**Background**

Our hydrodynamics laboratory studies propulsion by flapping fins. We need a laboratory underwater thruster with two flexible fins that flap in opposition. It will hang in a fresh-water tank on a strut or load cell, and push toward that mount. Fins of different shapes will be tried on it.

**Goals**

- Each fin spans at least 200 mm, and its root swings through at least 14°.
- The fins open and close together within 1°, so that their side forces cancel.
- Flapping rate adjustable from 1 to 3 Hz, in runs of an hour. Allow for 10 N of water force on each fin, either way, at 3 Hz.
- A signal of the flapping rate returns to the bench.
- Fins can be changed with hand tools, without opening anything sealed.
- A fin that is caught must not wreck the drive.

**Constraints**

- Works wholly under water to 1 m deep (IP68).
- Supply is 24 V DC. The bench electronics stay dry, 2.5 m away.
- The mount is a flat plate with clearance holes for four M6 screws on 30 x 60 mm. The screws reach 12 mm into the unit.
- In motion, and with the cable laid aside, it stays within 350 mm across the flapping direction, 300 mm along the fins' span and 300 mm in the direction of thrust.
- At most 2 kg in air, without cable, to suit the load cell.
- Five units a year. Cost matters moderately: this is a middle-priced instrument.
- The maker is a small instrument workshop with milling, turning, sheet cutting and bending, printing, bonding and finishing. Moulders, casters, platers and catalogue suppliers are within reach.

**Design reasoning**

**What the water asks of the drive**

I place the water's 10 N at the blade's centre of area, 54 mm above the fin's screws. With the screws 116 mm from the pivot, the moment is 10 x 170 = 1.7 N m a side. It reverses twice a cycle, so fatigue matters more than strength. The other load case is a caught fin, where the motor itself sets the force.

**One motor, under water**

Two motors could each flap a fin, but holding them within 1° needs two position loops, a second sealed casing and another 0.2 kg of gearmotor. A dry motor above the surface needs a shaft or belt over 1 m long. I take one sealed gearmotor and an open linkage that the water lubricates.

One crankshaft carries two throws, half a turn apart. Each drives a rocker through a link. The two sides are not exact mirror images, because one throw is up while the other is down, but the rockers' angles differ by only about 0.5°. Link and lug lie on opposite faces of each rocker, so both fins swing in one plane although the links' middle planes are 9.2 mm apart.

**How much swing, and how long a lever**

The link meets the rocker 94.5 mm above its pivot. A throw of 13 mm gives about 2 x asin(13 / 94.5) = 15.8°, from upright to 16° outward. A 30° swing would need a throw of 24.5 mm. Its 22 mm eye would then reach 35.5 mm from the crank's axis, which lies only 28 mm above the block. The brief does not need that swing.

Each link carries 1,700 / 94.5 = 18 N, or 19 N at its worst angle. Both together ask 2 x 18 x 13 = 0.47 N m of the crank at mid-stroke, about 0.55 N m with friction.

**Gearmotor and its limits**

A 37 mm, 24 V brushed gearmotor with a 40:1 spur gearbox gives 250 rpm unloaded and about 1.84 N m at stall. The water's average is nearer 0.2 N m, or 0.28 with that 0.08 of friction, and 250 x (1 - 0.28 / 1.84) = 212 rpm. At 50:1 it would be 200 x (1 - 0.28 / 2.3) = 176 rpm, which misses the 180 rpm of 3 Hz. The winding gives 0.44 N m continuously. That is less than the mid-stroke peak, but the winding heats by the effective torque, which is at most √(0.28 x 0.55) = 0.39 N m. The encoder gives 64 x 40 = 2,560 counts a crank turn, but no zero mark.

The bench controller limits current to the gearbox's 1 N m. One blocked fin then puts 1,000 / 13 = 77 N into its link at mid-stroke. I allow twice that, 154 N, for a sudden stop with the rotor's inertia.

**A crank that closed link eyes can enter**

A 48 mm disc will not pass through a link's eye, so the crank is built up from three stainless webs. The outer two carry 14 mm pins, whose tenons fit mortises in the middle one. An M3 screw draws each home. The tenon's shape fixes the half turn between the throws.

The opposed link forces nearly cancel in running. A jam on one side does not cancel, and would hang on the gearbox from up to 37 mm ahead of its boss. A flanged 4 x 10 x 4 stainless ball bearing therefore carries the front end. Its aluminium bracket floats 0.5 mm each way on its screws and stands on a picked shim, so it is fixed where the journal holds it and does not force the shaft out of line.

**Block, rockers and joints**

The block is 55 x 125 x 100 mm of acetal: 688 cm3, or 0.97 kg. Aluminium would weigh 1.86 kg and break the mass limit. It is milled as two halves, 25 and 30 mm thick; one piece would also work, but needs 55 mm plate.

Rockers are 15 x 6 mm acetal bars, each with a paddle 60 mm wide for its fin. The neck under the fin takes 10 x 64 = 640 N mm on about 105 mm3: 6 MPa before the stress peak at its fillets. The fin's screws stand 40 mm apart, clear of the bar. In a 16 mm paddle, 8 mm apart, their holes would leave only 75 mm3, and a sudden jam, which puts 86 N on the fin, would give up to 62 MPa there. Now the neck is the weakest place: 86 x 64 / 105 = 52 MPa, and the peak at its fillets may still pass acetal's yield of roughly 65.

Each rocker turns on flanged stainless bushes, which 4 mm pins clamp to a link or lug. Acetal liners run on the crank pins. None of these joints needs grease.

**Fins that bend at their root**

The fins are 2.5 mm polypropylene, 240 mm in span, with the blade bent 13° outward. Acetal endures more stress, but is about twice as stiff at that thickness. A strip clamps the root against the paddle, and both are 60 mm wide. The moment at their edge is 10 x 44 = 440 N mm, so the root takes 440 / 62.5 = 7 MPa, whichever way the blade is pushed. Polypropylene endures roughly 11 MPa. Pushed inward over a 16 mm paddle, it would take up to 26 MPa.

This holds if paddle and strip stay stiff, which is why the screws stand 40 mm apart. Each half of the paddle then twists by about 270 x 20 / (1,000 x 1,670) = 0.003, or 0.2°, and the strip gives about as little, while the blade bends by some 5°. The price is 60 mm stock for the rocker.

**Keeping the motor dry**

An anodised aluminium casing is bonded over the gearbox. At the front, a nitrile ring, a lip seal on the shaft and bonded seals under six screws close it against the acetal holder. Nothing solid stops the ring's squeeze, so the screws must be tightened to a set torque.

The leads leave through a well 16 mm across and 16 mm deep, filled with flexible polyurethane. Each is bared for 4 mm and soldered solid inside the resin, so water cannot creep between its strands. The leads are the cable's own cores, with no splice. The sheath's end is potted in a sleeve tied to the casing. The 3 m cable crosses no moving joint.

**Making five a year**

No piece earns a mould. Thick plastic pieces are milled, round ones turned. Links, fins, strips, bracket and lugs are cut from sheet, so they keep one thickness. The gearmotor, bearing, seals, resin and fasteners are bought.

**Assembly and service**

Block, lugs and holder go together first, then the sealed motor. The crank is built on the bench with its links, pushed onto the motor's shaft and locked through a key hole in the holder. Bracket, rockers and fins follow. A fin comes off with two screws. The crank comes off whole to reach the motor's screws. A failed motor is replaced with its casing and cable, since these are bonded.

**Check against the brief**

- Fin span: met, 240 mm against 200. Swing: met, about 15.8° against 14°.
- Together within 1°: met at the rockers, about 0.5° plus some 0.2° of joint play. The other 0.3° is 0.5 mm at the link's height, which the lugs' bends and the links' lengths must share. The blades' hot bends must be matched in pairs.
- 1 to 3 Hz for an hour at 10 N: met by the sums. The motor reaches 212 rpm where 180 are needed, the bench bridge's PWM slows it to 60, its winding carries at most 0.39 of its 0.44 N m, and the fin root takes 7 of about 11 MPa. The root has not been cycled yet, and must be.
- Rate signal: met as drawn, since the encoder is geared to the crank. Once the clutch described below is added and slips, the encoder counts turns that the fins do not make, so a sensor on the crank must come with it. The crank's position at switch-on is unknown.
- Fin change: met, two M3 screws and their locknuts, all outside the sealed motor.
- Caught fin: not met yet. The shock I allow for is 154 x 13 = 2,000 N mm, twice the gearbox's 1 N m, and near the ends of the stroke the link force rises above the mid-stroke figure until the blade flexes. The rocker's neck has only about 24% in hand before the stress peak at its fillets, and the fin's root may take a set. A clutch between gearbox and crank must slip between 0.55 and 1 N m, and the motor must move back to make room for it. Its grip under water has to be tested, and so has a fin caught within 30° of crank from the stroke's ends, where even 1 N m can put 1,000 / (13 x sin 30°) = 154 N or more into the link. That already brings the neck to its 52 MPa, so the neck must be thickened too. The model that follows has neither this clutch nor the thicker neck, and its release waits for both.
- IP68 at 1 m: to be tested by soaking, with the shaft at rest and turning.
- 24 V: met, the motor is wound for it. Bench distance: met with 3 m of cable.
- Mount: met, four M6 threads on 30 x 60 mm, 15 mm deep for screws that reach 12. The fins' free ends trail away from it, so the thrust is toward it.
- Size: met. Half the width is 47 + 128 sin 16° + 101 sin 29° + 3 = 134 mm, so about 270 mm, and under 300 mm with the blades flexed, where 350 are allowed. Height is 260 mm and depth about 263 mm, of 300 each, which leaves 37 mm for the clutch.
- Mass: met. My first estimate was 1.45 kg; the pieces add up to about 1.68 kg, which leaves 0.32 of the 2 kg for the clutch and its sensor.
- Cost: not costed. Bought parts and workshop hours for five units must be priced before release.

One nuisance remains: the cross bolts stand 16 mm out of the block's right side. They need only about 55 of their 65 mm, so 60 mm bolts should replace them.

design.py (build123d, millimetres) builds the pieces and their assembly, and ends with product, the parts list, where each made piece names the folder of its shop programs. Its other words: bodies: what moves as one, the first standing still; joins: how the copies of a body hold; joints: a tree, each at 0 in the pose drawn; loops: pins that close a linkage; couples: gears, screws, belts and cables; cables: drawn only; order: each copy with the way it comes from, and how far; show: about six seconds of the product at work; in_place: wound, tied or threaded where it sits; limbs: a latch, tab or flap that bends as part of its piece; yearly: how many are made in a year; spec: the ratings, loads, sizes and flows of such a product; drives: what moves each axis; tools: tool points with their payload; unit: two parts of one bought reducer or screw. Part 1 of 2:

FILE: design.py
"""Twin flapping-foil thruster: one gearmotor swings two flexible fins in opposition through two crank-rocker linkages.

It works wholly under water, to 1 m deep, and pushes block first; four M6 in the block's underside take a hull's strut or a load cell.
The motor is sealed in its casing, and the water lubricates the linkage.
"""

from math import acos, asin, atan2, cos, degrees, hypot, radians, sin

from build123d import *


# Linkage: x across the block, y from its front face along the shaft, z up
AXIS_Z = 128
LINKAGE_Y = 31  # middle of the disc stack, the lugs and the fins
PIVOT_X, PIVOT_Z = 47, 33.5
ROCKER_L = 94.5
LINK_L = 60
THROW = 13  # swings the rockers from upright to 16 degrees outward
CRANK_ANGLE = 165  # of the left throw, from +x toward +z
ROCKER_T = 6
END_PLAY = 0.1  # on each side of a rocker and of a link's liner

# Holes and edges
LEAD_IN = 0.3
M3, M3_CORE, M3_CLEAR = 3, 2.5, 3.4
M3_SINK_D = 6.72  # ISO 10642 head
M4, M4_CORE, M4_CLEAR = 4, 3.3, 4.5
M6, M6_CORE = 6, 5
M3_WASHER_T, M4_WASHER_T = 0.5, 0.8  # ISO 7089
REAM_STOCK, REAM_RUN_OUT = 0.2, 1  # a blind reamed hole is drilled smaller and deeper
TAP_DEPTH, TAP_RUN_OUT = 11, 2.5  # blind M3 holes in the block

# Block
BLOCK_W, BLOCK_H = 55, 100
BLOCK_L = 125  # rear face
LEFT_T = 25
RIGHT_T = BLOCK_W - LEFT_T
SEAM_X = LEFT_T - BLOCK_W / 2
BLOCK_CHAMFER = 0.5
BOLT_EDGE, BOLT_Z = 12, 15
BOLT_SPOTS = [(BOLT_EDGE, BOLT_Z), (BLOCK_L - BOLT_EDGE, BOLT_Z)]
BOLT_L = 65
BOLT_SINK_D, BOLT_SINK_DEPTH = 10, 7
DOWEL_D, DOWEL_L, DOWEL_DEPTH = 6, 24, 12.5  # ISO 2338
DOWEL_EDGE, DOWEL_Z = 25, 70
DOWEL_SPOTS = [(DOWEL_EDGE, DOWEL_Z), (BLOCK_L - DOWEL_EDGE, DOWEL_Z)]
SEAT_DEPTH, SEAT_PLAY, SEAT_R = 1, 0.1, 3  # locates a lug's foot
MOUNT_W, MOUNT_L, MOUNT_DEPTH = 30, 60, 15  # four M6 in the underside

# Aluminium strip of bracket, lugs and links
STRIP_T, BEND_R = 3, 3
LINK_OFFSET = ROCKER_T / 2 + END_PLAY + STRIP_T / 2  # a link lies on one side of its rocker, the lug on the other

# Pivot lug
LUG_W, LUG_FOOT, LUG_CORNER_R = 16, 25, 3
LUG_REACH = PIVOT_X - BLOCK_W / 2 + SEAT_DEPTH
LUG_SCREWS = (12, 20)  # from the lug's back
LUG_BACK_Y = {side: LINKAGE_Y + side * LINK_OFFSET + STRIP_T / 2 for side in (-1, 1)}

# Crank: the three discs are its webs, and the outer ones carry the pins
DISC_D, DISC_T = 48, 4
STACK_PITCH = 2 * LINK_OFFSET
STACK_L = 2 * STACK_PITCH + DISC_T
SHOULDER_Y = LINKAGE_Y + STACK_L / 2
CRANK_PIN_D, CRANK_PIN_L = 14, STACK_PITCH - DISC_T
CRANK_PIN_PLAY = 0.18  # the liner's bore closes by its press, which leaves 0.08
TENON_L, TENON_W, TENON_R, TENON_PLAY = 11, 7, 2, 0.02  # locates and clocks a pin in the middle web
TENON_H, MORTISE_DEPTH = 1.3, 1.5  # the pin's shoulder seats first
CRANK_SCREW_L, CRANK_TAP_DEPTH, CRANK_DRILL_DEPTH = 8, 6.5, 8  # M3
ACCESS_D = 7.5  # through the rear web, to the front pin's screw

# Front bearing MF104, on the front web's journal
FRONT_BORE, FRONT_D, FRONT_W = 4, 10, 4
FRONT_FLANGE_D, FRONT_FLANGE_T = 11.6, 0.8
FRONT_INNER_D, FRONT_SHIELD_D = 5.8, 6.2
FRONT_SEAT_D = FRONT_D - 0.01  # N7 press fit
NOSE_L = 2  # bears on the inner ring only
JOURNAL_L, JOURNAL_CHAMFER = 3, 0.2  # ends short, so that the end nut clamps the ring and stays on full thread
STUD_L = 6.5  # M3, for the end nut
FRONT_BEARING_Y = SHOULDER_Y - STACK_L - NOSE_L
END_WASHER_D, END_WASHER_BORE, END_WASHER_T = 6, 3.2, 0.5  # ISO 7092 M3

# Front bracket: it finds its place on the journal, and is screwed down there
BRACKET_W, BRACKET_FOOT = 20, 16
SHIM_T = 0.5  # picked from 0.3 to 0.7 in steps of 0.05, so that the crank turns freely
BRACKET_H = AXIS_Z - BLOCK_H - SHIM_T
BRACKET_SCREW_X, BRACKET_SCREW_BACK = 5.5, 11
BRACKET_HOLE_D = 4  # floats 0.5 each way on its screws
BRACKET_BACK_Y = FRONT_BEARING_Y - FRONT_FLANGE_T

# 37D gearmotor: six M3 on a 31 circle, 6 mm D-shaft 7 off centre
GEARBOX_D, GEARBOX_L = 37, 24
CAN_D, CAN_L, CAP_L = 35, 31, 15
MOTOR_FACE_Y = 69  # inside the collar
MOTOR_OFFSET = 7
MOTOR_Z = AXIS_Z - MOTOR_OFFSET
MOTOR_PCD, MOTOR_SCREWS, MOTOR_THREAD = 31, 6, 3.8
BOSS_D, BOSS_L = 12, 6
OUTPUT_D, OUTPUT_L, OUTPUT_FLAT, OUTPUT_FLAT_L = 6, 16, 2.5, 11
GEARBOX_WALL, GEARBOX_PLATE = 1.5, 4
PINION_D, CLUSTER_D, WHEEL_D = 5, 11.6, 16  # 40:1 in all
GEAR_T, GEAR_PIN_D, CLUSTERS = 4, 2, 3
CLUSTER_RATIO, LAST_RATIO = CLUSTER_D / PINION_D, WHEEL_D / PINION_D
CLUSTER_R, LAST_CENTRES = (CLUSTER_D + PINION_D) / 2, (WHEEL_D + PINION_D) / 2
LAST_ANGLE = degrees(asin((CLUSTER_R**2 + MOTOR_OFFSET**2 - LAST_CENTRES**2) / (2 * CLUSTER_R * MOTOR_OFFSET)))
CAN_WALL, CAN_END, FIELD_BORE, FIELD_L = 1.2, 2, 24, 18
ROTOR_SHAFT_D, ARMATURE_D, COMMUTATOR_D, COMMUTATOR_L = 3, 23, 7, 6
MOTOR_PLAY = 0.05
BOARD_D, BOARD_T, BOARD_GAP, BOARD_BORE = 32, 1.6, 3, 5
MAGNET_D, MAGNET_T, MAGNET_GAP = 12, 3, 1.5
HALL_SIZE, HALL_R = (1.5, 4, 5), 7.5
TERMINAL_SIZE, TERMINAL_R = (0.5, 3, BOARD_GAP), 13
CAP_WALL = 1.2
GEAR_STEP = (GEARBOX_L - GEARBOX_PLATE - GEARBOX_WALL - GEAR_T - MOTOR_PLAY) / CLUSTERS
CAN_BACK = GEARBOX_L + CAN_L
BOARD_BACK = CAN_BACK + BOARD_GAP + BOARD_T

# JST XH six-way socket and plug on the encoder board
XH_W, XH_T, XH_H, XH_WALL, XH_PITCH = 17.4, 5.8, 7, 0.8, 2.5
XH_KEY_W, XH_PLUG_H, XH_PLAY = 2, 9, 0.05
XH_R, XH_ANGLE = 10, 45
XH_PINS = 6

# Motor casing: bonded over the gearbox, its mouth flush with the gearbox face; the leads leave through a potted boss on its end
CASING_D, CASING_NECK_D, CASING_END_R = 39.2, 37.5, 4  # clears the gearmotor with a wall of 1
CASING_WALL, CASING_TAPER, CASING_FLOOR, CASING_PLAY = 1, 12, 1.5, 0.5
LEAD_ROOM_D, LEAD_ROOM_L, THROAT_L = 28, 3.5, 2.5  # dry, where the leads cross from their plug to the boss
WELL_D, WELL_DEPTH, LEAD_HOLE_D = 16, 16, 1.2
WELL_BOSS_D = WELL_D + 2 * CASING_WALL
BARE_D, BARE_L, BARE_AT = 0.8, 4, 10  # water block: this far under the resin's face each lead is bared and soldered solid
CASING_STEP = GEARBOX_L + CASING_PLAY
CASING_DEPTH = CAN_BACK + CAP_L + CASING_PLAY
LEAD_ROOM_END = CASING_DEPTH + LEAD_ROOM_L
THROAT_END = LEAD_ROOM_END + THROAT_L
CASING_END = LEAD_ROOM_END + CASING_FLOOR
CASING_L = THROAT_END + CASING_FLOOR + WELL_DEPTH

# Seals at the gearbox face
GASKET_T, GASKET_GAP, GASKET_PLAY = 1, 0.8, 0.2  # squeezed by a fifth
GASKET_BORE = 32  # a narrow ring, notched for the screws, with room to spread inward
SEAL_W, SEAL_LIP_D, SEAL_WALL = 4, 5.8, 0.8  # lip seal 6 x 12 x 4, pressed home against the boss
SEAL_WASHER = (6.4, 3.1, 1)  # bonded seal M3: across, bore, thick

# Motor holder
COLLAR_D, COLLAR_L = 50, 25
COLLAR_RECESS, COLLAR_RECESS_D = 1, 39.6
COLLAR_WEB, COLLAR_POCKET_D = BOSS_L + SEAL_W, 38  # screws M3 x 14 enter the gearbox by 3
COLLAR_FRONT = COLLAR_L - COLLAR_RECESS
HOLDER_H = MOTOR_Z - BLOCK_H
PEDESTAL_W, PEDESTAL_BLEND = 44, 10
FLANGE_W, FLANGE_L, FLANGE_T, FLANGE_GAP = 54, 12, 6, 26  # two ears
HOLDER_SCREW_X, HOLDER_SCREW_BACK = 23, 7.5  # behind the gearbox face, where a straight driver passes the casing
HOLDER_PIN_X, HOLDER_PIN_AHEAD = 17, 17  # ahead of the gearbox face
HOLDER_PIN_D, HOLDER_PIN_L, HOLDER_PIN_DEPTH = 3, 10, 5.5  # ISO 2338
KEY_HOLE_D, KEY_HOLE_ANGLES = 3, (-45, 0, 45)

# Drive shaft's socket
SOCKET_D, SOCKET_L, SOCKET_DEPTH = 13, 16, 12
SET_SCREW_Y, SET_SCREW_ANGLE = 54, -75  # under the key holes; from the left throw

# Link and eye liner
LINK_W, LINK_END, LINK_CORNER_R = 13, 8, 4
EYE_D, EYE_BORE, EYE_BLEND = 22, 17, 6
LINER_PRESS, LINER_FLANGE_D = 0.1, 20
LINER_L = CRANK_PIN_L - 2 * END_PLAY
LINER_FLANGE_T = (LINER_L - STRIP_T) / 2

# Rocker: a straight bar, which turns on two flanged bushes
ROCKER_W = 15
BUSH_D, BUSH_PLAY, BUSH_CHAMFER = 7, 0.06, 0.2
BUSH_FLANGE_D, BUSH_FLANGE_T = 9, 1
BUSH_SINK_D = 9.5
BUSH_L = ROCKER_T + 2 * END_PLAY
FIN_AT = 116
PADDLE_W, PADDLE_T, PADDLE_TOP = 60, 7, 10  # as wide as the fin's strip, so that the root bends alike both ways
PADDLE_FACE = 1.5  # the fin's seat, outward of the bar's middle
FLARE_AT, FLARE_R = 107, 3  # the paddle flares out of the bar just above the link
OUTER_SHOULDER, OUTER_NECK = 99, 107
INNER_SHOULDER, INNER_NECK = 104, 110.5
NECK_R = 4.5

# Joint pin: clamps a bush to the link or lug
PIN_D, PIN_L, PIN_THREAD = 4, 16, 7  # shank and thread
PIN_PLAY = 0.01
PIN_HEAD_D, PIN_HEAD_H = 5.5, 1.6
PIN_SLOT_W, PIN_SLOT_DEPTH = 0.8, 0.7

# Fin: (half span, height above its screws)
FIN_T = 2.5
FIN_SCREW_PITCH = 40
FIN_ROOT, FIN_WAIST, FIN_SHOULDER, FIN_TIP = (32, -6), (50, 32), (90, 77), (126, 123)  # rear tips
FIN_NOTCH, FIN_HOLLOW = (0, 86), (68, 92)
FIN_TIP_R, FIN_ROOT_R = 2.5, 3
FIN_LEAN = 13  # the blade stands further out than its rocker
FIN_BEND_AT, FIN_BEND_R = 12, 10
FIN_FLEX_AT, FIN_FLEX = 15, 6  # where and how far the blade bends under load
FIN_LOAD, FIN_LOAD_AT = 10, 54  # newtons of water either way at 3 Hz, at the blade's centre of area
CLAMP_L, CLAMP_T = 60, 4  # a strip on the outer face clamps the root against the paddle
CLAMP_W = PADDLE_TOP - FIN_ROOT[1]

# Cable, sleeve, tie, clip and plug
CABLE_D, LEAD_D = 4.5, 1.1
LEAD_BEND_R = 3.5
CORE_R, CORE_SPLAY = CABLE_D / 2 - LEAD_D, 4  # the cores spread from the sheath's end, so that resin runs between them
SLEEVE_BORE, SLEEVE_WALL, SLEEVE_TAPER, SLEEVE_NOSE = 6.4, 0.3, 2, 2
SLEEVE_LAP = 12  # of its resin on the sheath, and again on the cores
SHEATH_Y = 118  # the sheath ends here, in the middle of the sleeve
SLEEVE_D = SLEEVE_BORE + 2 * SLEEVE_WALL
SLEEVE_REACH = SLEEVE_LAP + SLEEVE_TAPER + SLEEVE_NOSE
TIE_Y, TIE_W, TIE_T, TIE_ANGLE = 110, 2.5, 1, -15
TIE_HEAD, TIE_HEAD_ANGLE = (3.5, 4.5, 4.5), -140
CLIP_X, CLIP_Z, CLIP_W, CLIP_T, CLIP_REACH = 6, 45, 9, 1, 9
CLIP_HOLE = (CLIP_X - SEAM_X, BLOCK_L, CLIP_Z + CLIP_REACH)
PLUG_AT = (-68, -75)
PLUG_D, PLUG_BODY_D, PLUG_TAIL_D, PLUG_INSERT_D = 18, 15, 10, 12  # GX16
PLUG_TAIL_L, PLUG_BODY_L, PLUG_RING_L, PLUG_INSERT_L = 8, 16, 8, 4
PLUG_PCD, PLUG_PIN_D, PLUG_KEY_W = 7, 1.5, 2

FROM_BASE = (Align.CENTER, Align.CENTER, Align.MIN)
FROM_TOP = (Align.CENTER, Align.CENTER, Align.MAX)
BLADE = Pos(0, FIN_BEND_AT, FIN_T / 2) * Rot(FIN_LEAN, 0, 0) * Pos(0, -FIN_BEND_AT, -FIN_T / 2)  # the plane of a fin beyond its bend


def polar(radius, angle):
    return radius * cos(radians(angle)), radius * sin(radians(angle))


def blind_hole(d, depth):
    """A flat-ended hole with its lead-in, at each current location."""
    Cylinder(d / 2, depth, align=FROM_TOP, mode=Mode.SUBTRACT)
    Cone(d / 2, d / 2 + LEAD_IN, LEAD_IN, align=FROM_TOP, mode=Mode.SUBTRACT)


def reamed_hole(d, depth):
    """A blind reamed hole over its drilled one, at each current location."""
    Cylinder((d - REAM_STOCK) / 2, depth + REAM_RUN_OUT, align=FROM_TOP, mode=Mode.SUBTRACT)
    blind_hole(d, depth)


def tapped_hole(d, core, depth):
    """A blind thread over its core hole, at each current location."""
    Cylinder(core / 2, depth + TAP_RUN_OUT, align=FROM_TOP, mode=Mode.SUBTRACT)
    Cylinder(d / 2, depth, align=FROM_TOP, mode=Mode.SUBTRACT)


def rims(part, d):
    """The circular edges of that diameter."""
    return part.edges().filter_by(GeomType.CIRCLE).filter_by(lambda e: abs(2 * e.radius - d) < 1e-4)


def lug_seat(side):
    with BuildSketch() as seat:
        with Locations((LUG_BACK_Y[side] - LUG_FOOT / 2, PIVOT_Z)):
            RectangleRounded(LUG_FOOT + 2 * SEAT_PLAY, LUG_W + 2 * SEAT_PLAY, SEAT_R)
    return seat.sketch


def top_screws(side):
    """The bracket's and the holder's screw in the top of a half."""
    return [(side * BRACKET_SCREW_X - SEAM_X, BRACKET_BACK_Y - BRACKET_SCREW_BACK), (side * HOLDER_SCREW_X - SEAM_X, MOTOR_FACE_Y + HOLDER_SCREW_BACK)]


def top_dowel(side):
    return side * HOLDER_PIN_X - SEAM_X, MOTOR_FACE_Y - HOLDER_PIN_AHEAD


def mount_holes(side):
    return [(side * MOUNT_W / 2 - SEAM_X, (BLOCK_L + end * MOUNT_L) / 2, 0) for end in (-1, 1)]


def block_half(side, thickness):
    """Origin: the seam's lower front corner. Side -1 is the left half."""
    outer = side * thickness
    with BuildPart() as half:
        with BuildSketch(Plane.YZ):
            Rectangle(BLOCK_L, BLOCK_H, align=Align.MIN)
        extrude(amount=outer)
        chamfer(half.edges().filter_by(Axis.X, reverse=True), BLOCK_CHAMFER)
        with Locations(*[Plane((0, y, z), z_dir=(-side, 0, 0)) for y, z in DOWEL_SPOTS]):
            reamed_hole(DOWEL_D, DOWEL_DEPTH)
        with Locations(*[Plane((outer, y, z), z_dir=(side, 0, 0)) for y, z in BOLT_SPOTS]):
            Hole(M4_CLEAR / 2)
            if side < 0:
                blind_hole(BOLT_SINK_D, BOLT_SINK_DEPTH)
        extrude(Plane.YZ.offset(outer) * lug_seat(side), amount=SEAT_DEPTH, dir=(-side, 0, 0), mode=Mode.SUBTRACT)
        chamfer(half.faces().sort_by(Axis.X, reverse=side > 0)[0].inner_wires().sort_by(SortBy.LENGTH)[-1].edges(), LEAD_IN)
        with Locations(*[Plane((outer - side * SEAT_DEPTH, LUG_BACK_Y[side] - back, PIVOT_Z), z_dir=(side, 0, 0)) for back in LUG_SCREWS]):
            tapped_hole(M3, M3_CORE, TAP_DEPTH)
        with Locations(*[(x, y, BLOCK_H) for x, y in top_screws(side)]):
            tapped_hole(M3, M3_CORE, TAP_DEPTH)
        with Locations((*top_dowel(side), BLOCK_H)):
            reamed_hole(HOLDER_PIN_D, HOLDER_PIN_DEPTH)
        with Locations(*[Plane(at, z_dir=(0, 0, -1)) for at in mount_holes(side)]):
            tapped_hole(M6, M6_CORE, MOUNT_DEPTH)
        if side > 0:
            with Locations(Plane(CLIP_HOLE, z_dir=(0, 1, 0))):
                tapped_hole(M3, M3_CORE, TAP_DEPTH)
    return half.part


def make_left_half():
    return block_half(-1, LEFT_T)


def make_right_half():
    return block_half(1, RIGHT_T)


def holder_outline():
    with BuildSketch() as outline:
        Circle(COLLAR_D / 2)
        split(bisect_by=Plane.ZX.offset(-HOLDER_H))
        Rectangle(PEDESTAL_W, HOLDER_H, align=(Align.CENTER, Align.MAX))
        fillet(outline.vertices().filter_by_position(Axis.Y, 1 - HOLDER_H, -1), PEDESTAL_BLEND)
    return outline.sketch


def make_motor_holder():
    """Origin: the middle of the gearbox face; z points to the discs, y up."""
    with BuildPart() as holder:
        with BuildSketch(Plane.XY.offset(-COLLAR_RECESS)):
            add(holder_outline())
        extrude(amount=COLLAR_L)
        with BuildSketch(Plane.XY.offset(-COLLAR_RECESS)):
            with Locations((0, -HOLDER_H)):
                Rectangle(FLANGE_W, FLANGE_T, align=(Align.CENTER, Align.MIN))
                Rectangle(FLANGE_GAP, FLANGE_T, align=(Align.CENTER, Align.MIN), mode=Mode.SUBTRACT)
        extrude(amount=-FLANGE_L)
        with Locations((0, 0, GASKET_GAP)):
            Cylinder(COLLAR_RECESS_D / 2, COLLAR_RECESS + GASKET_GAP, align=FROM_TOP, mode=Mode.SUBTRACT)
        with Locations((0, 0, COLLAR_FRONT)):
            blind_hole(COLLAR_POCKET_D, COLLAR_FRONT - COLLAR_WEB)
        # One bore pilots the gearbox's boss and seats the lip seal
        with Locations((0, MOTOR_OFFSET, COLLAR_WEB), Plane((0, MOTOR_OFFSET, GASKET_GAP), z_dir=(0, 0, -1))):
            blind_hole(BOSS_D, COLLAR_WEB)
        with PolarLocations(MOTOR_PCD / 2, MOTOR_SCREWS):
            Hole(M3_CLEAR / 2)
        with Locations(*[Plane((s * HOLDER_SCREW_X, -HOLDER_H, -HOLDER_SCREW_BACK), z_dir=(0, -1, 0)) for s in (-1, 1)]):
            Hole(M3_CLEAR / 2, FLANGE_T)
        with Locations(*[Plane((s * HOLDER_PIN_X, -HOLDER_H, HOLDER_PIN_AHEAD), z_dir=(0, -1, 0)) for s in (-1, 1)]):
            reamed_hole(HOLDER_PIN_D, HOLDER_PIN_DEPTH)
        # Key holes, aimed at the shaft's set screw
        with Locations(*[Plane((0, MOTOR_OFFSET, MOTOR_FACE_Y - SET_SCREW_Y), z_dir=(*polar(1, 90 + a), 0)) for a in KEY_HOLE_ANGLES]):
            Cylinder(KEY_HOLE_D / 2, COLLAR_D / 2, align=FROM_BASE, mode=Mode.SUBTRACT)
    return holder.part


def lead_spots():
    return [(0, (k - (XH_PINS - 1) / 2) * XH_PITCH) for k in range(XH_PINS)]


def make_motor_casing():
    """Origin: the middle of its mouth; z points to the closed end."""
    rim, neck, boss, shoulder = CASING_D / 2, CASING_NECK_D / 2, WELL_BOSS_D / 2, CASING_STEP + CASING_WALL
    with BuildPart() as casing:
        with BuildSketch(Plane.XZ) as section:
            Polygon((0, 0), (rim, 0), (rim, shoulder), (neck, shoulder + CASING_TAPER), (neck, CASING_END), (boss, CASING_END), (boss, CASING_L), (0, CASING_L), align=None)
            fillet(section.vertices().sort_by_distance((neck, CASING_END))[0], CASING_END_R)
            chamfer(section.vertices().sort_by_distance((boss, CASING_L))[0], LEAD_IN)
        revolve(axis=Axis.Z)
        with Locations(Plane((0, 0, 0), z_dir=(0, 0, -1))):
            blind_hole(CASING_D - 2 * CASING_WALL, CASING_STEP)
        with Locations(Plane((0, 0, CASING_STEP), z_dir=(0, 0, -1))):
            blind_hole(CASING_NECK_D - 2 * CASING_WALL, CASING_DEPTH - CASING_STEP)
        Cylinder(LEAD_ROOM_D / 2, LEAD_ROOM_END, align=FROM_BASE, mode=Mode.SUBTRACT)
        Cylinder(WELL_D / 2, THROAT_END, align=FROM_BASE, mode=Mode.SUBTRACT)
        with Locations((0, 0, CASING_L)):
            blind_hole(WELL_D, WELL_DEPTH)
        with Locations(*lead_spots()):
            Hole(LEAD_HOLE_D / 2)
    return casing.part


def make_potting():
    """Origin: the middle of its wet face. It bonds to the well, to the leads' insulation and to their bared conductors."""
    with BuildPart() as resin:
        Cylinder(WELL_D / 2, WELL_DEPTH, align=FROM_TOP)
        with Locations(*lead_spots()):
            Hole(BARE_D / 2)
            Hole(LEAD_D / 2, BARE_AT)
            with Locations((0, 0, -BARE_AT - BARE_L)):
                Cylinder(LEAD_D / 2, WELL_DEPTH, align=FROM_TOP, mode=Mode.SUBTRACT)
    return resin.part


def make_motor_gasket():
    with BuildPart() as gasket:
        Cylinder(CASING_D / 2, GASKET_T)
        Hole(GASKET_BORE / 2)
        with PolarLocations(MOTOR_PCD / 2, MOTOR_SCREWS):
            Hole((M3 + GASKET_PLAY) / 2)
    return gasket.part


def make_shaft_seal():
    """Origin: its back; the lip opens toward the water, along z."""
    case, heel, lip, lip_at = BOSS_D / 2, OUTPUT_D / 2 + LEAD_IN, SEAL_LIP_D / 2, SEAL_W - SEAL_WALL
    with BuildPart() as seal:
        with BuildSketch(Plane.XZ):
            Polygon((heel, 0), (case, 0), (case, SEAL_W), (case - SEAL_WALL, SEAL_W), (case - SEAL_WALL, SEAL_WALL), (heel + SEAL_WALL, SEAL_WALL),
                    (heel + SEAL_WALL, SEAL_W), (heel, SEAL_W), (lip, lip_at), (heel, SEAL_WALL), align=None)
        revolve(axis=Axis.Z)
    return seal.part


def tenon_section(play=0):
    with BuildSketch() as section:
        with Locations((THROW, 0)):
            RectangleRounded(TENON_L - play, TENON_W - play, TENON_R - play / 2)
    return section.sketch


def outer_web():
    """A disc with its crank pin. Origin: the middle of the outer face; z points along the pin, x to it."""
    pin_d, pin_end = CRANK_PIN_D - CRANK_PIN_PLAY, DISC_T + CRANK_PIN_L
    with BuildPart() as web:
        Cylinder(DISC_D / 2, DISC_T, align=FROM_BASE)
        with Locations((THROW, 0, DISC_T)):
            Cylinder(pin_d / 2, CRANK_PIN_L, align=FROM_BASE)
        chamfer(rims(web, DISC_D) + rims(web, pin_d).sort_by(Axis.Z)[-1:], LEAD_IN)
        extrude(Plane.XY.offset(pin_end) * tenon_section(TENON_PLAY), amount=TENON_H)
        with Locations((THROW, 0, pin_end + TENON_H)):
            Hole(M3_CORE / 2, CRANK_DRILL_DEPTH)
            Hole(M3 / 2, CRANK_TAP_DEPTH)
    return web.part


def make_drive_shaft():
    """The rear web, with the left link's pin and the socket for the gearmotor's shaft."""
    with BuildPart() as shaft:
        add(outer_web())
        Cylinder(SOCKET_D / 2, SOCKET_L, align=FROM_TOP)
        chamfer(rims(shaft, SOCKET_D).sort_by(Axis.Z)[0], LEAD_IN)
        with Locations(Plane((0, 0, -SOCKET_L), z_dir=(0, 0, -1))):
            reamed_hole(OUTPUT_D, SOCKET_DEPTH)
        with Locations(Plane((0, 0, SHOULDER_Y - SET_SCREW_Y), z_dir=(*polar(1, SET_SCREW_ANGLE), 0))):
            Cylinder(M4 / 2, SOCKET_D / 2, align=FROM_BASE, mode=Mode.SUBTRACT)
        with Locations((-THROW, 0)):
            Hole(ACCESS_D / 2)
    return shaft.part


def make_front_web():
    """With the right link's pin and the front bearing's journal."""
    journal = FRONT_BORE - PIN_PLAY
    with BuildPart() as web:
        add(outer_web())
        Cylinder(FRONT_INNER_D / 2, NOSE_L, align=FROM_TOP)
        Cylinder(journal / 2, NOSE_L + JOURNAL_L, align=FROM_TOP)
        Cylinder(M3 / 2, NOSE_L + JOURNAL_L + STUD_L, align=FROM_TOP)
        chamfer(rims(web, journal).sort_by(Axis.Z)[0], JOURNAL_CHAMFER)
        chamfer(rims(web, M3).sort_by(Axis.Z)[0], LEAD_IN)
    return web.part


def make_middle_web():
    """A mortise in each face, half a turn apart: the throws are opposed whichever face is forward."""
    with BuildPart() as web:
        Cylinder(DISC_D / 2, DISC_T)
        chamfer(web.edges().filter_by(GeomType.CIRCLE), LEAD_IN)
        for face in (Plane.XY, Plane((0, 0, 0), x_dir=(-1, 0, 0), z_dir=(0, 0, -1))):
            extrude(face.offset(-DISC_T / 2) * tenon_section(), amount=MORTISE_DEPTH, mode=Mode.SUBTRACT)
            chamfer(web.faces().sort_by(Axis((0, 0, 0), face.z_dir))[0].inner_wires().sort_by(SortBy.LENGTH)[-1].edges(), LEAD_IN)
            with Locations(face * Pos(THROW, 0, DISC_T / 2)):
                CounterSinkHole(M3_CLEAR / 2, M3_SINK_D / 2, DISC_T, 90)
    return web.part


def link_outline():
    with BuildSketch() as outline:
        Circle(EYE_D / 2)
        Rectangle(LINK_L + LINK_END, LINK_W, align=(Align.MIN, Align.CENTER))
        fillet(outline.vertices().group_by(Axis.X)[-1], LINK_CORNER_R)
        fillet(outline.vertices().filter_by_position(Axis.X, 1, EYE_D / 2), EYE_BLEND)
    return outline.sketch


def make_link():
    """Origin: the middle of the eye; the liner enters from below."""
    with BuildPart() as link:
        extrude(link_outline(), amount=STRIP_T / 2, both=True)
        with Locations(Plane((0, 0, -STRIP_T / 2), z_dir=(0, 0, -1))):
            blind_hole(EYE_BORE, STRIP_T)
        with Locations(Plane((LINK_L, 0, -STRIP_T / 2), z_dir=(0, 0, -1))):
            blind_hole(PIN_D, STRIP_T)
    return link.part


def make_eye_liner():
    with BuildPart() as liner:
        Cylinder((EYE_BORE + LINER_PRESS) / 2, LINER_L)
        with Locations((0, 0, -LINER_L / 2)):
            Cylinder(LINER_FLANGE_D / 2, LINER_FLANGE_T, align=FROM_BASE)
        Hole(CRANK_PIN_D / 2)
        chamfer(rims(liner, CRANK_PIN_D) + rims(liner, EYE_BORE + LINER_PRESS).sort_by(Axis.Z)[-1:], LEAD_IN)
    return liner.part


def bent_strip(foot, height, width):
    """An angle with its heel on the x axis: the foot runs to -y, the leg up."""
    with BuildPart() as strip:
        with BuildSketch(Plane.YZ) as section:
            Polygon((0, 0), (0, height), (-STRIP_T, height), (-STRIP_T, STRIP_T), (-foot, STRIP_T), (-foot, 0), align=None)
            fillet(section.vertices().sort_by_distance((-STRIP_T, STRIP_T))[0], BEND_R)
            fillet(section.vertices().sort_by_distance((0, 0))[0], BEND_R + STRIP_T)
        extrude(amount=width / 2, both=True)
        with BuildSketch(Plane.XZ):
            with Locations((0, height - width / 2)):
                Rectangle(width, width, align=(Align.CENTER, Align.MIN))
                Circle(width / 2, mode=Mode.SUBTRACT)
        extrude(amount=STRIP_T, mode=Mode.SUBTRACT)
    return strip.part


def make_front_bracket():
    with BuildPart() as bracket:
        add(bent_strip(BRACKET_FOOT, BRACKET_H + BRACKET_W / 2, BRACKET_W))
        with Locations(Plane((0, 0, BRACKET_H), z_dir=(0, 1, 0))):
            blind_hole(FRONT_SEAT_D, STRIP_T)
        with Locations(*[(s * BRACKET_SCREW_X, -BRACKET_SCREW_BACK, STRIP_T) for s in (-1, 1)]):
            Hole(BRACKET_HOLE_D / 2, STRIP_T)
    return bracket.part


def shim_outline():
    """The flat of the bracket's foot."""
    with BuildSketch() as outline:
        with Locations((0, -BRACKET_FOOT)):
            Rectangle(BRACKET_W, BRACKET_FOOT - BEND_R - STRIP_T, align=(Align.CENTER, Align.MIN))
    return outline.sketch


def make_bracket_shim():
    with BuildPart() as shim:
        extrude(shim_outline(), amount=SHIM_T)
        with Locations(*[(s * BRACKET_SCREW_X, -BRACKET_SCREW_BACK) for s in (-1, 1)]):
            Hole(BRACKET_HOLE_D / 2)
    return shim.part


def make_pivot_lug():
    with BuildPart() as lug:
        add(bent_strip(LUG_FOOT, LUG_REACH + LUG_W / 2, LUG_W))
        fillet(lug.edges().filter_by(Axis.Z).group_by(Axis.Y)[0], LUG_CORNER_R)
        with Locations(Plane((0, 0, LUG_REACH), z_dir=(0, 1, 0))):
            blind_hole(PIN_D, STRIP_T)
        with Locations(*[(0, -back, STRIP_T) for back in LUG_SCREWS]):
            CounterSinkHole(M3_CLEAR / 2, M3_SINK_D / 2, STRIP_T, 90)
    return lug.part


def rocker_outline():
    half, back, top = ROCKER_W / 2, PADDLE_FACE - PADDLE_T, FIN_AT + PADDLE_TOP
    necks = (PADDLE_FACE, OUTER_NECK), (back, INNER_NECK)
    shoulders = (half, OUTER_SHOULDER), (-half, INNER_SHOULDER)
    with BuildSketch() as outline:
        with BuildLine():
            Polyline((half, 0), shoulders[0], necks[0], (PADDLE_FACE, top), (back, top), necks[1], shoulders[1], (-half, 0))
            ThreePointArc((-half, 0), (0, -half), (half, 0))
        make_face()
        fillet([outline.vertices().sort_by_distance(p)[0] for p in necks + shoulders], NECK_R)
    return outline.sketch


def make_rocker():
    """Origin: the pivot, in the fin's middle plane; y runs up the bar, x outward."""
    skin, top, foot = ROCKER_T / 2, FIN_AT + 2 * PADDLE_TOP, -ROCKER_W
    with BuildPart() as rocker:
        with BuildSketch(Plane.YZ) as side:
            Polygon((foot, -skin), (FLARE_AT, -skin), (FLARE_AT, -PADDLE_W / 2), (top, -PADDLE_W / 2), (top, PADDLE_W / 2), (FLARE_AT, PADDLE_W / 2), (FLARE_AT, skin), (foot, skin), align=None)
            fillet([side.vertices().sort_by_distance((FLARE_AT, z))[0] for z in (-skin, skin)], FLARE_R)
        extrude(amount=ROCKER_W, both=True)
        extrude(rocker_outline(), amount=PADDLE_W, both=True, mode=Mode.INTERSECT)
        with Locations((0, 0, skin), Plane((0, ROCKER_L, -skin), z_dir=(0, 0, -1))):
            CounterBoreHole(BUSH_D / 2, BUSH_SINK_D / 2, BUSH_FLANGE_T)
        chamfer(rims(rocker, BUSH_D), LEAD_IN)
        with Locations(*[Plane((PADDLE_FACE, FIN_AT, s * FIN_SCREW_PITCH / 2), z_dir=(1, 0, 0)) for s in (-1, 1)]):
            Hole(M3_CLEAR / 2, PADDLE_T)
    return rocker.part


def make_joint_pin():
    """Origin: under the head."""
    with BuildPart() as pin:
        Cylinder(PIN_HEAD_D / 2, PIN_HEAD_H, align=FROM_BASE)
        Cylinder((PIN_D - PIN_PLAY) / 2, PIN_L, align=FROM_TOP)
        with Locations((0, 0, -PIN_L)):
            Cylinder(M4 / 2, PIN_THREAD, align=FROM_BASE)
        chamfer(rims(pin, PIN_HEAD_D).sort_by(Axis.Z)[-1], LEAD_IN)
        chamfer(rims(pin, M4).sort_by(Axis.Z)[0], (M4 - M4_CORE) / 2)
        with Locations((0, 0, PIN_HEAD_H)):
            Box(PIN_HEAD_D, PIN_SLOT_W, PIN_SLOT_DEPTH, align=FROM_TOP, mode=Mode.SUBTRACT)
    return pin.part


def ring(d, bore, length):
    with BuildPart() as part:
        Cylinder(d / 2, length, align=FROM_BASE)
        Hole(bore / 2)
    return part.part


def make_pin_bush():
    """Origin: the flange's face, under the pin's head. The far end seats on the link or lug, and leaves the rocker its end play."""
    with BuildPart() as bush:
        Cylinder(BUSH_FLANGE_D / 2, BUSH_FLANGE_T, align=FROM_TOP)
        Cylinder((BUSH_D - BUSH_PLAY) / 2, BUSH_L, align=FROM_TOP)
        Hole(PIN_D / 2)
        chamfer([rims(bush, PIN_D).sort_by(Axis.Z)[-1], rims(bush, BUSH_D - BUSH_PLAY).sort_by(Axis.Z)[0]], BUSH_CHAMFER)
    return bush.part


def fin_outline(root_r=FIN_ROOT_R):
    """A dolphin's fluke: a narrow root, swept tips and a hollow trailing edge."""
    with BuildSketch() as outline:
        with BuildLine():
            Line((0, FIN_ROOT[1]), FIN_ROOT)
            leading = ThreePointArc(FIN_ROOT, FIN_WAIST, FIN_SHOULDER)
            TangentArc(FIN_SHOULDER, FIN_TIP, tangent=leading % 1)
            trailing = TangentArc(FIN_NOTCH, FIN_HOLLOW, tangent=(1, 0))
            TangentArc(FIN_HOLLOW, FIN_TIP, tangent=trailing % 1)
            mirror(about=Plane.YZ)
        make_face()
        fillet(outline.vertices().group_by(Axis.Y)[-1], FIN_TIP_R)
        if root_r:
            fillet([outline.vertices().sort_by_distance((s * FIN_ROOT[0], FIN_ROOT[1]))[0] for s in (-1, 1)], root_r)
    return outline.sketch


def make_fin():
    """Origin: between the screw holes, on its inner face. The blade is bent outward above the strip."""
    with BuildPart() as fin:
        with BuildSketch(Plane.YZ):
            with BuildLine():
                knee = Vector(FIN_BEND_AT, FIN_T / 2)
                FilletPolyline((FIN_ROOT[1], FIN_T / 2), knee, knee + polar(FIN_TIP[1], FIN_LEAN), radius=FIN_BEND_R + FIN_T / 2)
            trace(line_width=FIN_T)
        extrude(amount=FIN_TIP[0], both=True)
        extrude(BLADE * fin_outline(root_r=0), amount=FIN_BEND_AT, both=True, mode=Mode.INTERSECT)
        root = fin.faces().sort_by(Axis.Y)[0].edges().sort_by(Axis.X)
        fillet([root[0], root[-1]], FIN_ROOT_R)
        with GridLocations(FIN_SCREW_PITCH, 0, 2, 1):
            Hole(M3_CLEAR / 2)
    return fin.part


def clamp_outline():
    with BuildSketch() as outline:
        with Locations((0, FIN_ROOT[1])):
            RectangleRounded(CLAMP_L, CLAMP_W, FIN_ROOT_R, align=(Align.CENTER, Align.MIN))
    return outline.sketch


def make_fin_strip():
    with BuildPart() as strip:
        extrude(clamp_outline(), amount=CLAMP_T)
        with GridLocations(FIN_SCREW_PITCH, 0, 2, 1):
            Hole(M3_CLEAR / 2)
    return strip.part


# The gearmotor's parts. Origin: the middle of the gearbox face; the output shaft points to +z.

def cluster_spot(k):
    """Under the k-th compound gear, counted from the motor's pinion."""
    return *polar(CLUSTER_R, LAST_ANGLE - 60 * (CLUSTERS - 1 - k)), GEARBOX_WALL - GEARBOX_L + k * GEAR_STEP


def make_gearbox():
    with BuildPart() as box:
        Cylinder(GEARBOX_D / 2, GEARBOX_L, align=FROM_TOP)
        chamfer(box.edges().filter_by(GeomType.CIRCLE), LEAD_IN)
        with Locations((0, 0, -GEARBOX_PLATE)):
            Cylinder(GEARBOX_D / 2 - GEARBOX_WALL, GEARBOX_L - GEARBOX_PLATE - GEARBOX_WALL, align=FROM_TOP, mode=Mode.SUBTRACT)
        with Locations((0, MOTOR_OFFSET, 0)):
            Cylinder((BOSS_D - MOTOR_PLAY) / 2, BOSS_L, align=FROM_BASE)
            Hole((OUTPUT_D + MOTOR_PLAY) / 2, GEARBOX_PLATE + BOSS_L)
        with Locations((0, 0, -GEARBOX_L)):
            Hole(PINION_D / 2 + 1, GEARBOX_PLATE)
        with PolarLocations(MOTOR_PCD / 2, MOTOR_SCREWS):
            Hole(M3 / 2, GEARBOX_PLATE)
        # The compound gears' fixed pins, each with a shoulder
        for x, y, z in map(cluster_spot, range(CLUSTERS)):
            with Locations((x, y, -GEARBOX_L)):
                Cylinder(GEAR_PIN_D / 2, GEARBOX_L, align=FROM_BASE)
                Cylinder(GEAR_PIN_D, GEARBOX_L + z, align=FROM_BASE)
    return box.part


def make_gear_cluster():
    """A wheel and the next stage's pinion."""
    with BuildPart() as cluster:
        Cylinder((CLUSTER_D - MOTOR_PLAY) / 2, GEAR_T, align=FROM_BASE)
        Cylinder((PINION_D - MOTOR_PLAY) / 2, GEAR_STEP + GEAR_T, align=FROM_BASE)
        Hole((GEAR_PIN_D + MOTOR_PLAY) / 2)
    return cluster.part


def make_output_shaft():
    with BuildPart() as shaft:
        Cylinder(OUTPUT_D / 2, BOSS_L + OUTPUT_L, align=FROM_BASE)
        Cylinder(OUTPUT_D / 2, GEARBOX_L - GEARBOX_WALL - MOTOR_PLAY, align=FROM_TOP)
        chamfer(shaft.edges().sort_by(Axis.Z)[-1], LEAD_IN)
        with Locations((0, 0, -GEARBOX_PLATE - MOTOR_PLAY)):
            Cylinder(WHEEL_D / 2, GEAR_T, align=FROM_TOP)
        with Locations((0, OUTPUT_FLAT, BOSS_L + OUTPUT_L - OUTPUT_FLAT_L)):
            Box(OUTPUT_D, OUTPUT_D, OUTPUT_L, align=(Align.CENTER, Align.MIN, Align.MIN), mode=Mode.SUBTRACT)
    return shaft.part


def make_motor_can():
    with BuildPart() as can:
        with Locations((0, 0, -GEARBOX_L)):
            Cylinder(CAN_D / 2, CAN_L, align=FROM_TOP)
            Hole((ROTOR_SHAFT_D + MOTOR_PLAY) / 2)
        with Locations((0, 0, -GEARBOX_L - CAN_END)):
            Cylinder(CAN_D / 2 - CAN_WALL, CAN_L - 2 * CAN_END, align=FROM_TOP, mode=Mode.SUBTRACT)
        # Two field magnets
        with BuildSketch(Plane.XY.offset(-GEARBOX_L - 2 * CAN_END)):
            Circle(CAN_D / 2 - CAN_WALL)
            Circle(FIELD_BORE / 2, mode=Mode.SUBTRACT)
            Rectangle(CAN_D, COMMUTATOR_D, mode=Mode.SUBTRACT)
        extrude(amount=-FIELD_L)
    return can.part


def make_motor_rotor():
    with BuildPart() as rotor:
        with Locations((0, 0, GEARBOX_WALL - GEARBOX_L)):
            Cylinder(ROTOR_SHAFT_D / 2, GEAR_T, align=FROM_BASE)
            Cylinder(ROTOR_SHAFT_D / 2, BOARD_BACK + MAGNET_GAP + MAGNET_T + GEARBOX_WALL - GEARBOX_L, align=FROM_TOP)
        with Locations((0, 0, -GEARBOX_L - CAN_END - MOTOR_PLAY)):
            Cylinder(PINION_D / 2, CAN_L - 2 * (CAN_END + MOTOR_PLAY), align=FROM_TOP)
        with Locations((0, 0, -GEARBOX_L - 2 * CAN_END)):
            Cylinder(ARMATURE_D / 2, FIELD_L, align=FROM_TOP)
            Cylinder(COMMUTATOR_D / 2, FIELD_L + COMMUTATOR_L, align=FROM_TOP)
    return rotor.part


def make_encoder_magnet():
    return ring(MAGNET_D, ROTOR_SHAFT_D, MAGNET_T)


def plug_section(play):
    """The XH plug across its pins, with the rib that keys it."""
    with BuildSketch() as section:
        Rectangle(XH_T - 2 * (XH_WALL + play), XH_W - 2 * (XH_WALL + play))
        Rectangle(XH_T / 2, XH_KEY_W - 2 * play, align=(Align.MIN, Align.CENTER))
    return section.sketch


def make_encoder_board():
    """Origin: the middle of the side that carries the Hall sensors and the socket."""
    with BuildPart() as board:
        Cylinder(BOARD_D / 2, BOARD_T, align=FROM_TOP)
        Hole(BOARD_BORE / 2)
        with Locations((0, 0, -BOARD_T)), PolarLocations(TERMINAL_R, 2, 90):
            Box(*TERMINAL_SIZE, align=FROM_TOP)
        with PolarLocations(HALL_R, 2, 135, 180):
            Box(*HALL_SIZE, align=FROM_BASE)
        with Locations((XH_R, 0, 0)):
            Box(XH_T, XH_W, XH_H, align=FROM_BASE)
        with BuildSketch(Plane.XY.offset(XH_WALL)):
            with Locations((XH_R, 0)):
                add(plug_section(0))
        extrude(amount=XH_H, mode=Mode.SUBTRACT)
    return board.part


def make_encoder_cap():
    with BuildPart() as cap:
        Cylinder(CAN_D / 2, CAP_L, align=FROM_BASE)
        fillet(cap.edges().sort_by(Axis.Z)[-1], CAP_WALL)
        Cylinder(CAN_D / 2 - CAP_WALL, CAP_L - CAP_WALL, align=FROM_BASE, mode=Mode.SUBTRACT)
        with Locations((XH_R, 0, CAP_L)):
            Box(XH_T + XH_WALL, XH_W, CAP_WALL, align=FROM_TOP, mode=Mode.SUBTRACT)
    return cap.part


def make_lead_plug():
    with BuildPart() as plug:
        extrude(plug_section(XH_PLAY), amount=XH_PLUG_H)
    return plug.part


def make_front_outer_ring():
    with BuildPart() as outer:
        Cylinder(FRONT_D / 2, FRONT_W, align=FROM_BASE)
        Cylinder(FRONT_FLANGE_D / 2, FRONT_FLANGE_T, align=FROM_BASE)
        Hole(FRONT_SHIELD_D / 2)
    return outer.part


def make_sheath_sleeve():
    """Origin: the sheath's end; z points along the cores. Only its nose is shrunk onto the sheath, which leaves a cup for the resin."""
    inside = [(CABLE_D / 2, -SLEEVE_REACH), (CABLE_D / 2, SLEEVE_NOSE - SLEEVE_REACH), (SLEEVE_BORE / 2, -SLEEVE_LAP), (SLEEVE_BORE / 2, SLEEVE_LAP)]
    with BuildPart() as sleeve:
        with BuildSketch(Plane.XZ):
            Polygon(*[(r + SLEEVE_WALL, z) for r, z in inside], *reversed(inside), align=None)
        revolve(axis=Axis.Z)
    return sleeve.part


def make_sheath_potting():
    """Origin: the sheath's end. It fills the sleeve, round the sheath and between the cores."""
    with BuildPart() as resin:
        Cylinder(SLEEVE_BORE / 2, 2 * SLEEVE_LAP)
        with Locations((0, 0, -SLEEVE_LAP)):
            Cone(CABLE_D / 2, SLEEVE_BORE / 2, SLEEVE_TAPER, align=FROM_TOP)
        Cylinder(CABLE_D / 2, SLEEVE_REACH, align=FROM_TOP, mode=Mode.SUBTRACT)
        with PolarLocations(CORE_R, XH_PINS), Locations(Rot(0, CORE_SPLAY, 0) * Pos(0, 0, -LEAD_IN)):
            Cylinder(LEAD_D / 2, SLEEVE_REACH, align=FROM_BASE, mode=Mode.SUBTRACT)
    return resin.part


def make_cable_tie():
    """Round the motor's casing and the cable's sleeve beside it."""
    with BuildPart() as tie:
        with BuildSketch():
            for grow, mode in ((TIE_T, Mode.ADD), (0, Mode.SUBTRACT)):
                with BuildSketch(mode=mode):
                    reach = (CASING_NECK_D + SLEEVE_D) / 2
                    wrap = degrees(acos((CASING_NECK_D - SLEEVE_D) / 2 / reach))
                    cable = Vector(polar(reach, TIE_ANGLE))
                    Circle(CASING_NECK_D / 2 + grow)
                    with Locations(cable):
                        Circle(SLEEVE_D / 2 + grow)
                    on_can = [Vector(polar(CASING_NECK_D / 2 + grow, TIE_ANGLE + s * wrap)) for s in (1, -1)]
                    on_cable = [cable + Vector(polar(SLEEVE_D / 2 + grow, TIE_ANGLE + s * wrap)) for s in (-1, 1)]
                    Polygon(*on_can, *on_cable, align=None)
        extrude(amount=TIE_W / 2, both=True)
        with PolarLocations((CASING_NECK_D + TIE_T) / 2, 1, TIE_HEAD_ANGLE):
            Box(*TIE_HEAD, align=(Align.MIN, Align.CENTER, Align.CENTER))
    return tie.part

def make_cable_clip():
    """Origin: under its screw; the cable runs along x."""
    with BuildPart() as clip:
        with BuildSketch(Plane.YZ):
            with Locations((-CLIP_REACH, CABLE_D / 2 + CLIP_T)):
                Circle(CABLE_D / 2 + CLIP_T)
            with Locations((-CLIP_REACH, 0)):
                Rectangle(CLIP_REACH + CLIP_W / 2, 2 * CLIP_T, align=Align.MIN)
            with Locations((-CLIP_REACH, CABLE_D / 2 + CLIP_T)):
                Circle(CABLE_D / 2, mode=Mode.SUBTRACT)
        extrude(amount=CLIP_W / 2, both=True)
        Hole(M3_CLEAR / 2)
    return clip.part


def make_cable_plug():
    """Origin: where the cable enters."""
    body_end = PLUG_TAIL_L + PLUG_BODY_L
    with BuildPart() as plug:
        Cone(PLUG_TAIL_D / 2, PLUG_BODY_D / 2, PLUG_TAIL_L, align=FROM_BASE)
        with Locations((0, 0, PLUG_TAIL_L)):
            Cylinder(PLUG_BODY_D / 2, PLUG_BODY_L, align=FROM_BASE)
        with Locations((0, 0, body_end)):
            Cylinder(PLUG_D / 2, PLUG_RING_L, align=FROM_BASE)
            Cylinder(PLUG_INSERT_D / 2, PLUG_RING_L + PLUG_INSERT_L, align=FROM_BASE)
        with Locations((0, 0, body_end + PLUG_RING_L + PLUG_INSERT_L)):
            with PolarLocations(PLUG_PCD / 2, 6):
                Hole(PLUG_PIN_D / 2, PLUG_INSERT_L)
            with Locations((0, PLUG_INSERT_D / 2)):
                Box(PLUG_KEY_W, PLUG_KEY_W, PLUG_INSERT_L, align=FROM_TOP, mode=Mode.SUBTRACT)
    return plug.part


# Standard parts

CAP_HEADS = {3: (5.5, 3, 2.5), 4: (7, 4, 3)}  # ISO 4762: across, high, key
BUTTON_HEAD = (5.7, 1.65, 2)  # ISO 7380 M3
LOCKNUTS = {3: (5.5, 2.4, 5.2, 4), 4: (7, 3.2, 6.6, 5)}  # ISO 10511: across flats, their height, collar, whole height
WASHERS = {3: (7, 3.2, M3_WASHER_T), 4: (9, 4.3, M4_WASHER_T)}
SET_SCREW_L, SET_SCREW_KEY = 4, 2  # ISO 4026 M4


def hexagon(across):
    with BuildSketch() as section:
        RegularPolygon(across / 2, 6, major_radius=False)
    return section.sketch


def make_cap_screw(d, length):
    across, high, key = CAP_HEADS[d]
    with BuildPart() as screw:
        Cylinder(across / 2, high, align=FROM_BASE)
        Cylinder(d / 2, length, align=FROM_TOP)
        chamfer([screw.edges().sort_by(Axis.Z)[i] for i in (0, -1)], LEAD_IN)
        extrude(Plane.XY.offset(high) * hexagon(key), amount=-high / 2, mode=Mode.SUBTRACT)
    return screw.part


def make_button_screw(length):
    across, high, key = BUTTON_HEAD
    with BuildPart() as screw:
        with BuildSketch(Plane.XZ):
            with BuildLine():
                Polyline((across / 4, high), (0, high), (0, -length), (M3 / 2 - LEAD_IN, -length), (M3 / 2, LEAD_IN - length), (M3 / 2, 0), (across / 2, 0), (across / 2, LEAD_IN))
                RadiusArc((across / 4, high), (across / 2, LEAD_IN), across / 2)
            make_face()
        revolve(axis=Axis.Z)
        extrude(Plane.XY.offset(high) * hexagon(key), amount=-key / 2, mode=Mode.SUBTRACT)
    return screw.part


def make_sunk_screw(length):
    key = BUTTON_HEAD[2]
    with BuildPart() as screw:
        Cylinder(M3 / 2, length, align=FROM_TOP)
        chamfer(screw.edges().sort_by(Axis.Z)[0], LEAD_IN)
        Cone(M3 / 2, M3_SINK_D / 2, (M3_SINK_D - M3) / 2, align=FROM_TOP)
        extrude(hexagon(key), amount=-key / 2, mode=Mode.SUBTRACT)
    return screw.part


def make_set_screw():
    with BuildPart() as screw:
        Cylinder(M4 / 2, SET_SCREW_L, align=FROM_TOP)
        chamfer(screw.edges().sort_by(Axis.Z)[0], (M4 - M4_CORE) / 2)
        extrude(hexagon(SET_SCREW_KEY), amount=-SET_SCREW_KEY, mode=Mode.SUBTRACT)
    return screw.part


def make_locknut(d):
    across, flats, collar, high = LOCKNUTS[d]
    with BuildPart() as nut:
        extrude(hexagon(across), amount=flats)
        Cylinder(collar / 2, high, align=FROM_BASE)
        fillet(nut.edges().sort_by(Axis.Z)[-1], d / 5)
        Hole(d / 2)
    return nut.part


def make_dowel(d, length):
    with BuildPart() as dowel:
        Cylinder(d / 2, length, align=FROM_BASE)
        chamfer(dowel.edges().filter_by(GeomType.CIRCLE), d / 10)
    return dowel.part


# The linkage, solved in the x-z plane for each side (-1 left, 1 right)

def throw_centre(side, crank=CRANK_ANGLE):
    x, z = polar(-side * THROW, crank)
    return x, AXIS_Z + z


def rocker_lean(side, crank=CRANK_ANGLE):
    """Degrees outward from the upright."""
    x, z = throw_centre(side, crank)
    inward, up = PIVOT_X - side * x, z - PIVOT_Z
    span = hypot(inward, up)
    return degrees(acos((ROCKER_L**2 + span**2 - LINK_L**2) / (2 * ROCKER_L * span)) - atan2(inward, up))


def link_slope(side):
    """Degrees by which a link rises toward its rocker."""
    x, z = throw_centre(side)
    up, out = polar(ROCKER_L, rocker_lean(side))
    return degrees(atan2(PIVOT_Z + up - z, PIVOT_X + out - side * x))


TO_FRONT, TO_REAR, TO_RIGHT, TO_LEFT = Rot(90, 0, 0), Rot(-90, 0, 0), Rot(0, 90, 0), Rot(0, -90, 0)
FACE_ABOUT = Rot(0, 180, 0)
SIDES = (-1, 1)
FACING = {-1: Rot(0, 0, 180) * TO_FRONT, 1: TO_FRONT}  # one side is the other, turned about the upright

CRANK = Pos(0, SHOULDER_Y, AXIS_Z) * TO_FRONT * Rot(0, 0, CRANK_ANGLE)
STACK = CRANK * Pos(0, 0, STACK_L / 2)
FLAT = Rot(0, 0, SET_SCREW_ANGLE - 90)  # turns y to the set screw
MOTOR = Pos(0, MOTOR_FACE_Y, MOTOR_Z) * TO_FRONT
ENCODER = Pos(0, MOTOR_FACE_Y, MOTOR_Z) * TO_REAR * Rot(0, 0, -XH_ANGLE)
LEAD_PLUG = ENCODER * Pos(XH_R, 0, BOARD_BACK + XH_WALL)
TIED_X, TIED_RISE = polar((CASING_NECK_D + SLEEVE_D) / 2, TIE_ANGLE)
SHEATH_END = Pos(TIED_X, SHEATH_Y, MOTOR_Z + TIED_RISE) * TO_REAR
BRACKET = Pos(0, BRACKET_BACK_Y, BLOCK_H + SHIM_T)
BRACKET_SCREWS = [BRACKET * Pos(s * BRACKET_SCREW_X, -BRACKET_SCREW_BACK, STRIP_T) for s in SIDES]
FRONT_BEARING = Pos(0, FRONT_BEARING_Y, AXIS_Z) * TO_FRONT
CLIP = Pos(CLIP_X, BLOCK_L, CLIP_Z + CLIP_REACH) * TO_REAR * Rot(0, 0, 180)
LUG = {s: Pos(s * (BLOCK_W / 2 - SEAT_DEPTH), LUG_BACK_Y[s], PIVOT_Z) * Rot(0, s * 90, 0) for s in SIDES}
LINK = {s: Pos(throw_centre(s)[0], LINKAGE_Y - s * LINK_OFFSET, throw_centre(s)[1]) * FACING[s] * Rot(0, 0, link_slope(s)) for s in SIDES}
ROCKER = {s: Pos(s * PIVOT_X, LINKAGE_Y, PIVOT_Z) * FACING[s] * Rot(0, 0, -rocker_lean(s)) for s in SIDES}
FIN = {s: ROCKER[s] * Pos(PADDLE_FACE, FIN_AT, 0) * TO_RIGHT for s in SIDES}
# Under each pin's head: left pivot, right pivot, left link, right link
PINS = [ROCKER[s] * Pos(0, 0, BUSH_L / 2) for s in SIDES] + [ROCKER[s] * Pos(0, ROCKER_L, -BUSH_L / 2) * FACE_ABOUT for s in SIDES]
PIN_GRIP = BUSH_L + STRIP_T
FIN_SCREWS = [FIN[s] * Pos(k * FIN_SCREW_PITCH / 2, 0, 0) for s in SIDES for k in SIDES]
BOLT_HEADS = [Pos(BOLT_SINK_DEPTH - BLOCK_W / 2, y, z) * TO_LEFT for y, z in BOLT_SPOTS]
BOLT_ENDS = [Pos(BLOCK_W / 2, y, z) * TO_RIGHT for y, z in BOLT_SPOTS]
HOLDER_SCREWS = [Pos(s * HOLDER_SCREW_X, MOTOR_FACE_Y + HOLDER_SCREW_BACK, BLOCK_H + FLANGE_T) for s in SIDES]
MOTOR_HOLES = [polar(MOTOR_PCD / 2, k * 360 / MOTOR_SCREWS) for k in range(MOTOR_SCREWS)]

if __name__ == "__main__":
    link, liner, lug, rocker, fin, strip = make_link(), make_eye_liner(), make_pivot_lug(), make_rocker(), make_fin(), make_fin_strip()
    pin, bush, seal_washer = make_joint_pin(), make_pin_bush(), ring(*SEAL_WASHER)
    m3_washer, m4_washer, m3_nut, m4_nut = ring(*WASHERS[M3]), ring(*WASHERS[M4]), make_locknut(M3), make_locknut(M4)
    bolt, holder_screw, button_screw = make_cap_screw(M4, BOLT_L), make_cap_screw(M3, 16), make_button_screw(14)
    foot_screw, crank_screw, fin_screw = make_sunk_screw(12), make_sunk_screw(CRANK_SCREW_L), make_button_screw(25)
    block_dowel, holder_dowel, cluster = make_dowel(DOWEL_D, DOWEL_L), make_dowel(HOLDER_PIN_D, HOLDER_PIN_L), make_gear_cluster()
    assembly = Compound(children=[
        Pos(SEAM_X, 0, 0) * make_left_half(),  # Left block half-1
        Pos(SEAM_X, 0, 0) * make_right_half(),  # Right block half-1
        *[Pos(SEAM_X + DOWEL_DEPTH, y, z) * TO_LEFT * block_dowel for y, z in DOWEL_SPOTS],  # Block dowel
        *[at * Pos(0, 0, M4_WASHER_T) * bolt for at in BOLT_HEADS],  # Cross bolt
        *[at * m4_washer for at in BOLT_HEADS + BOLT_ENDS],  # Bolt washer
        *[at * Pos(0, 0, M4_WASHER_T) * m4_nut for at in BOLT_ENDS],  # Bolt locknut
        *[LUG[s] * lug for s in SIDES],  # Pivot lug
        *[LUG[s] * Pos(0, -back, STRIP_T) * foot_screw for s in SIDES for back in LUG_SCREWS],  # Lug screw
        *[Pos(SEAM_X, 0, BLOCK_H - HOLDER_PIN_DEPTH) * Pos(*top_dowel(s)) * holder_dowel for s in SIDES],  # Holder dowel
        MOTOR * make_motor_holder(),  # Motor holder-1
        *[at * m3_washer for at in HOLDER_SCREWS],  # Holder washer
        *[at * Pos(0, 0, M3_WASHER_T) * holder_screw for at in HOLDER_SCREWS],  # Holder screw
        MOTOR * make_gearbox(),  # Gearbox-1
        MOTOR * Pos(0, MOTOR_OFFSET, 0) * Rot(0, 0, CRANK_ANGLE) * FLAT * make_output_shaft(),  # Gearbox output-1
        MOTOR * Pos(0, 0, GEARBOX_WALL - GEARBOX_L) * ring(PINION_D, ROTOR_SHAFT_D, GEAR_T),  # Gearbox pinion-1
        MOTOR * Pos(*cluster_spot(0)) * cluster,  # First gear-1
        MOTOR * Pos(*cluster_spot(1)) * cluster,  # Second gear-1
        MOTOR * Pos(*cluster_spot(2)) * cluster,  # Third gear-1
        MOTOR * make_motor_can(),  # Motor can-1
        MOTOR * make_motor_rotor(),  # Motor rotor-1
        ENCODER * Pos(0, 0, BOARD_BACK) * make_encoder_board(),  # Encoder board-1
        ENCODER * Pos(0, 0, BOARD_BACK + MAGNET_GAP) * make_encoder_magnet(),  # Encoder magnet-1
        ENCODER * Pos(0, 0, CAN_BACK) * make_encoder_cap(),  # Encoder cap-1
        ENCODER * make_motor_casing(),  # Motor casing-1
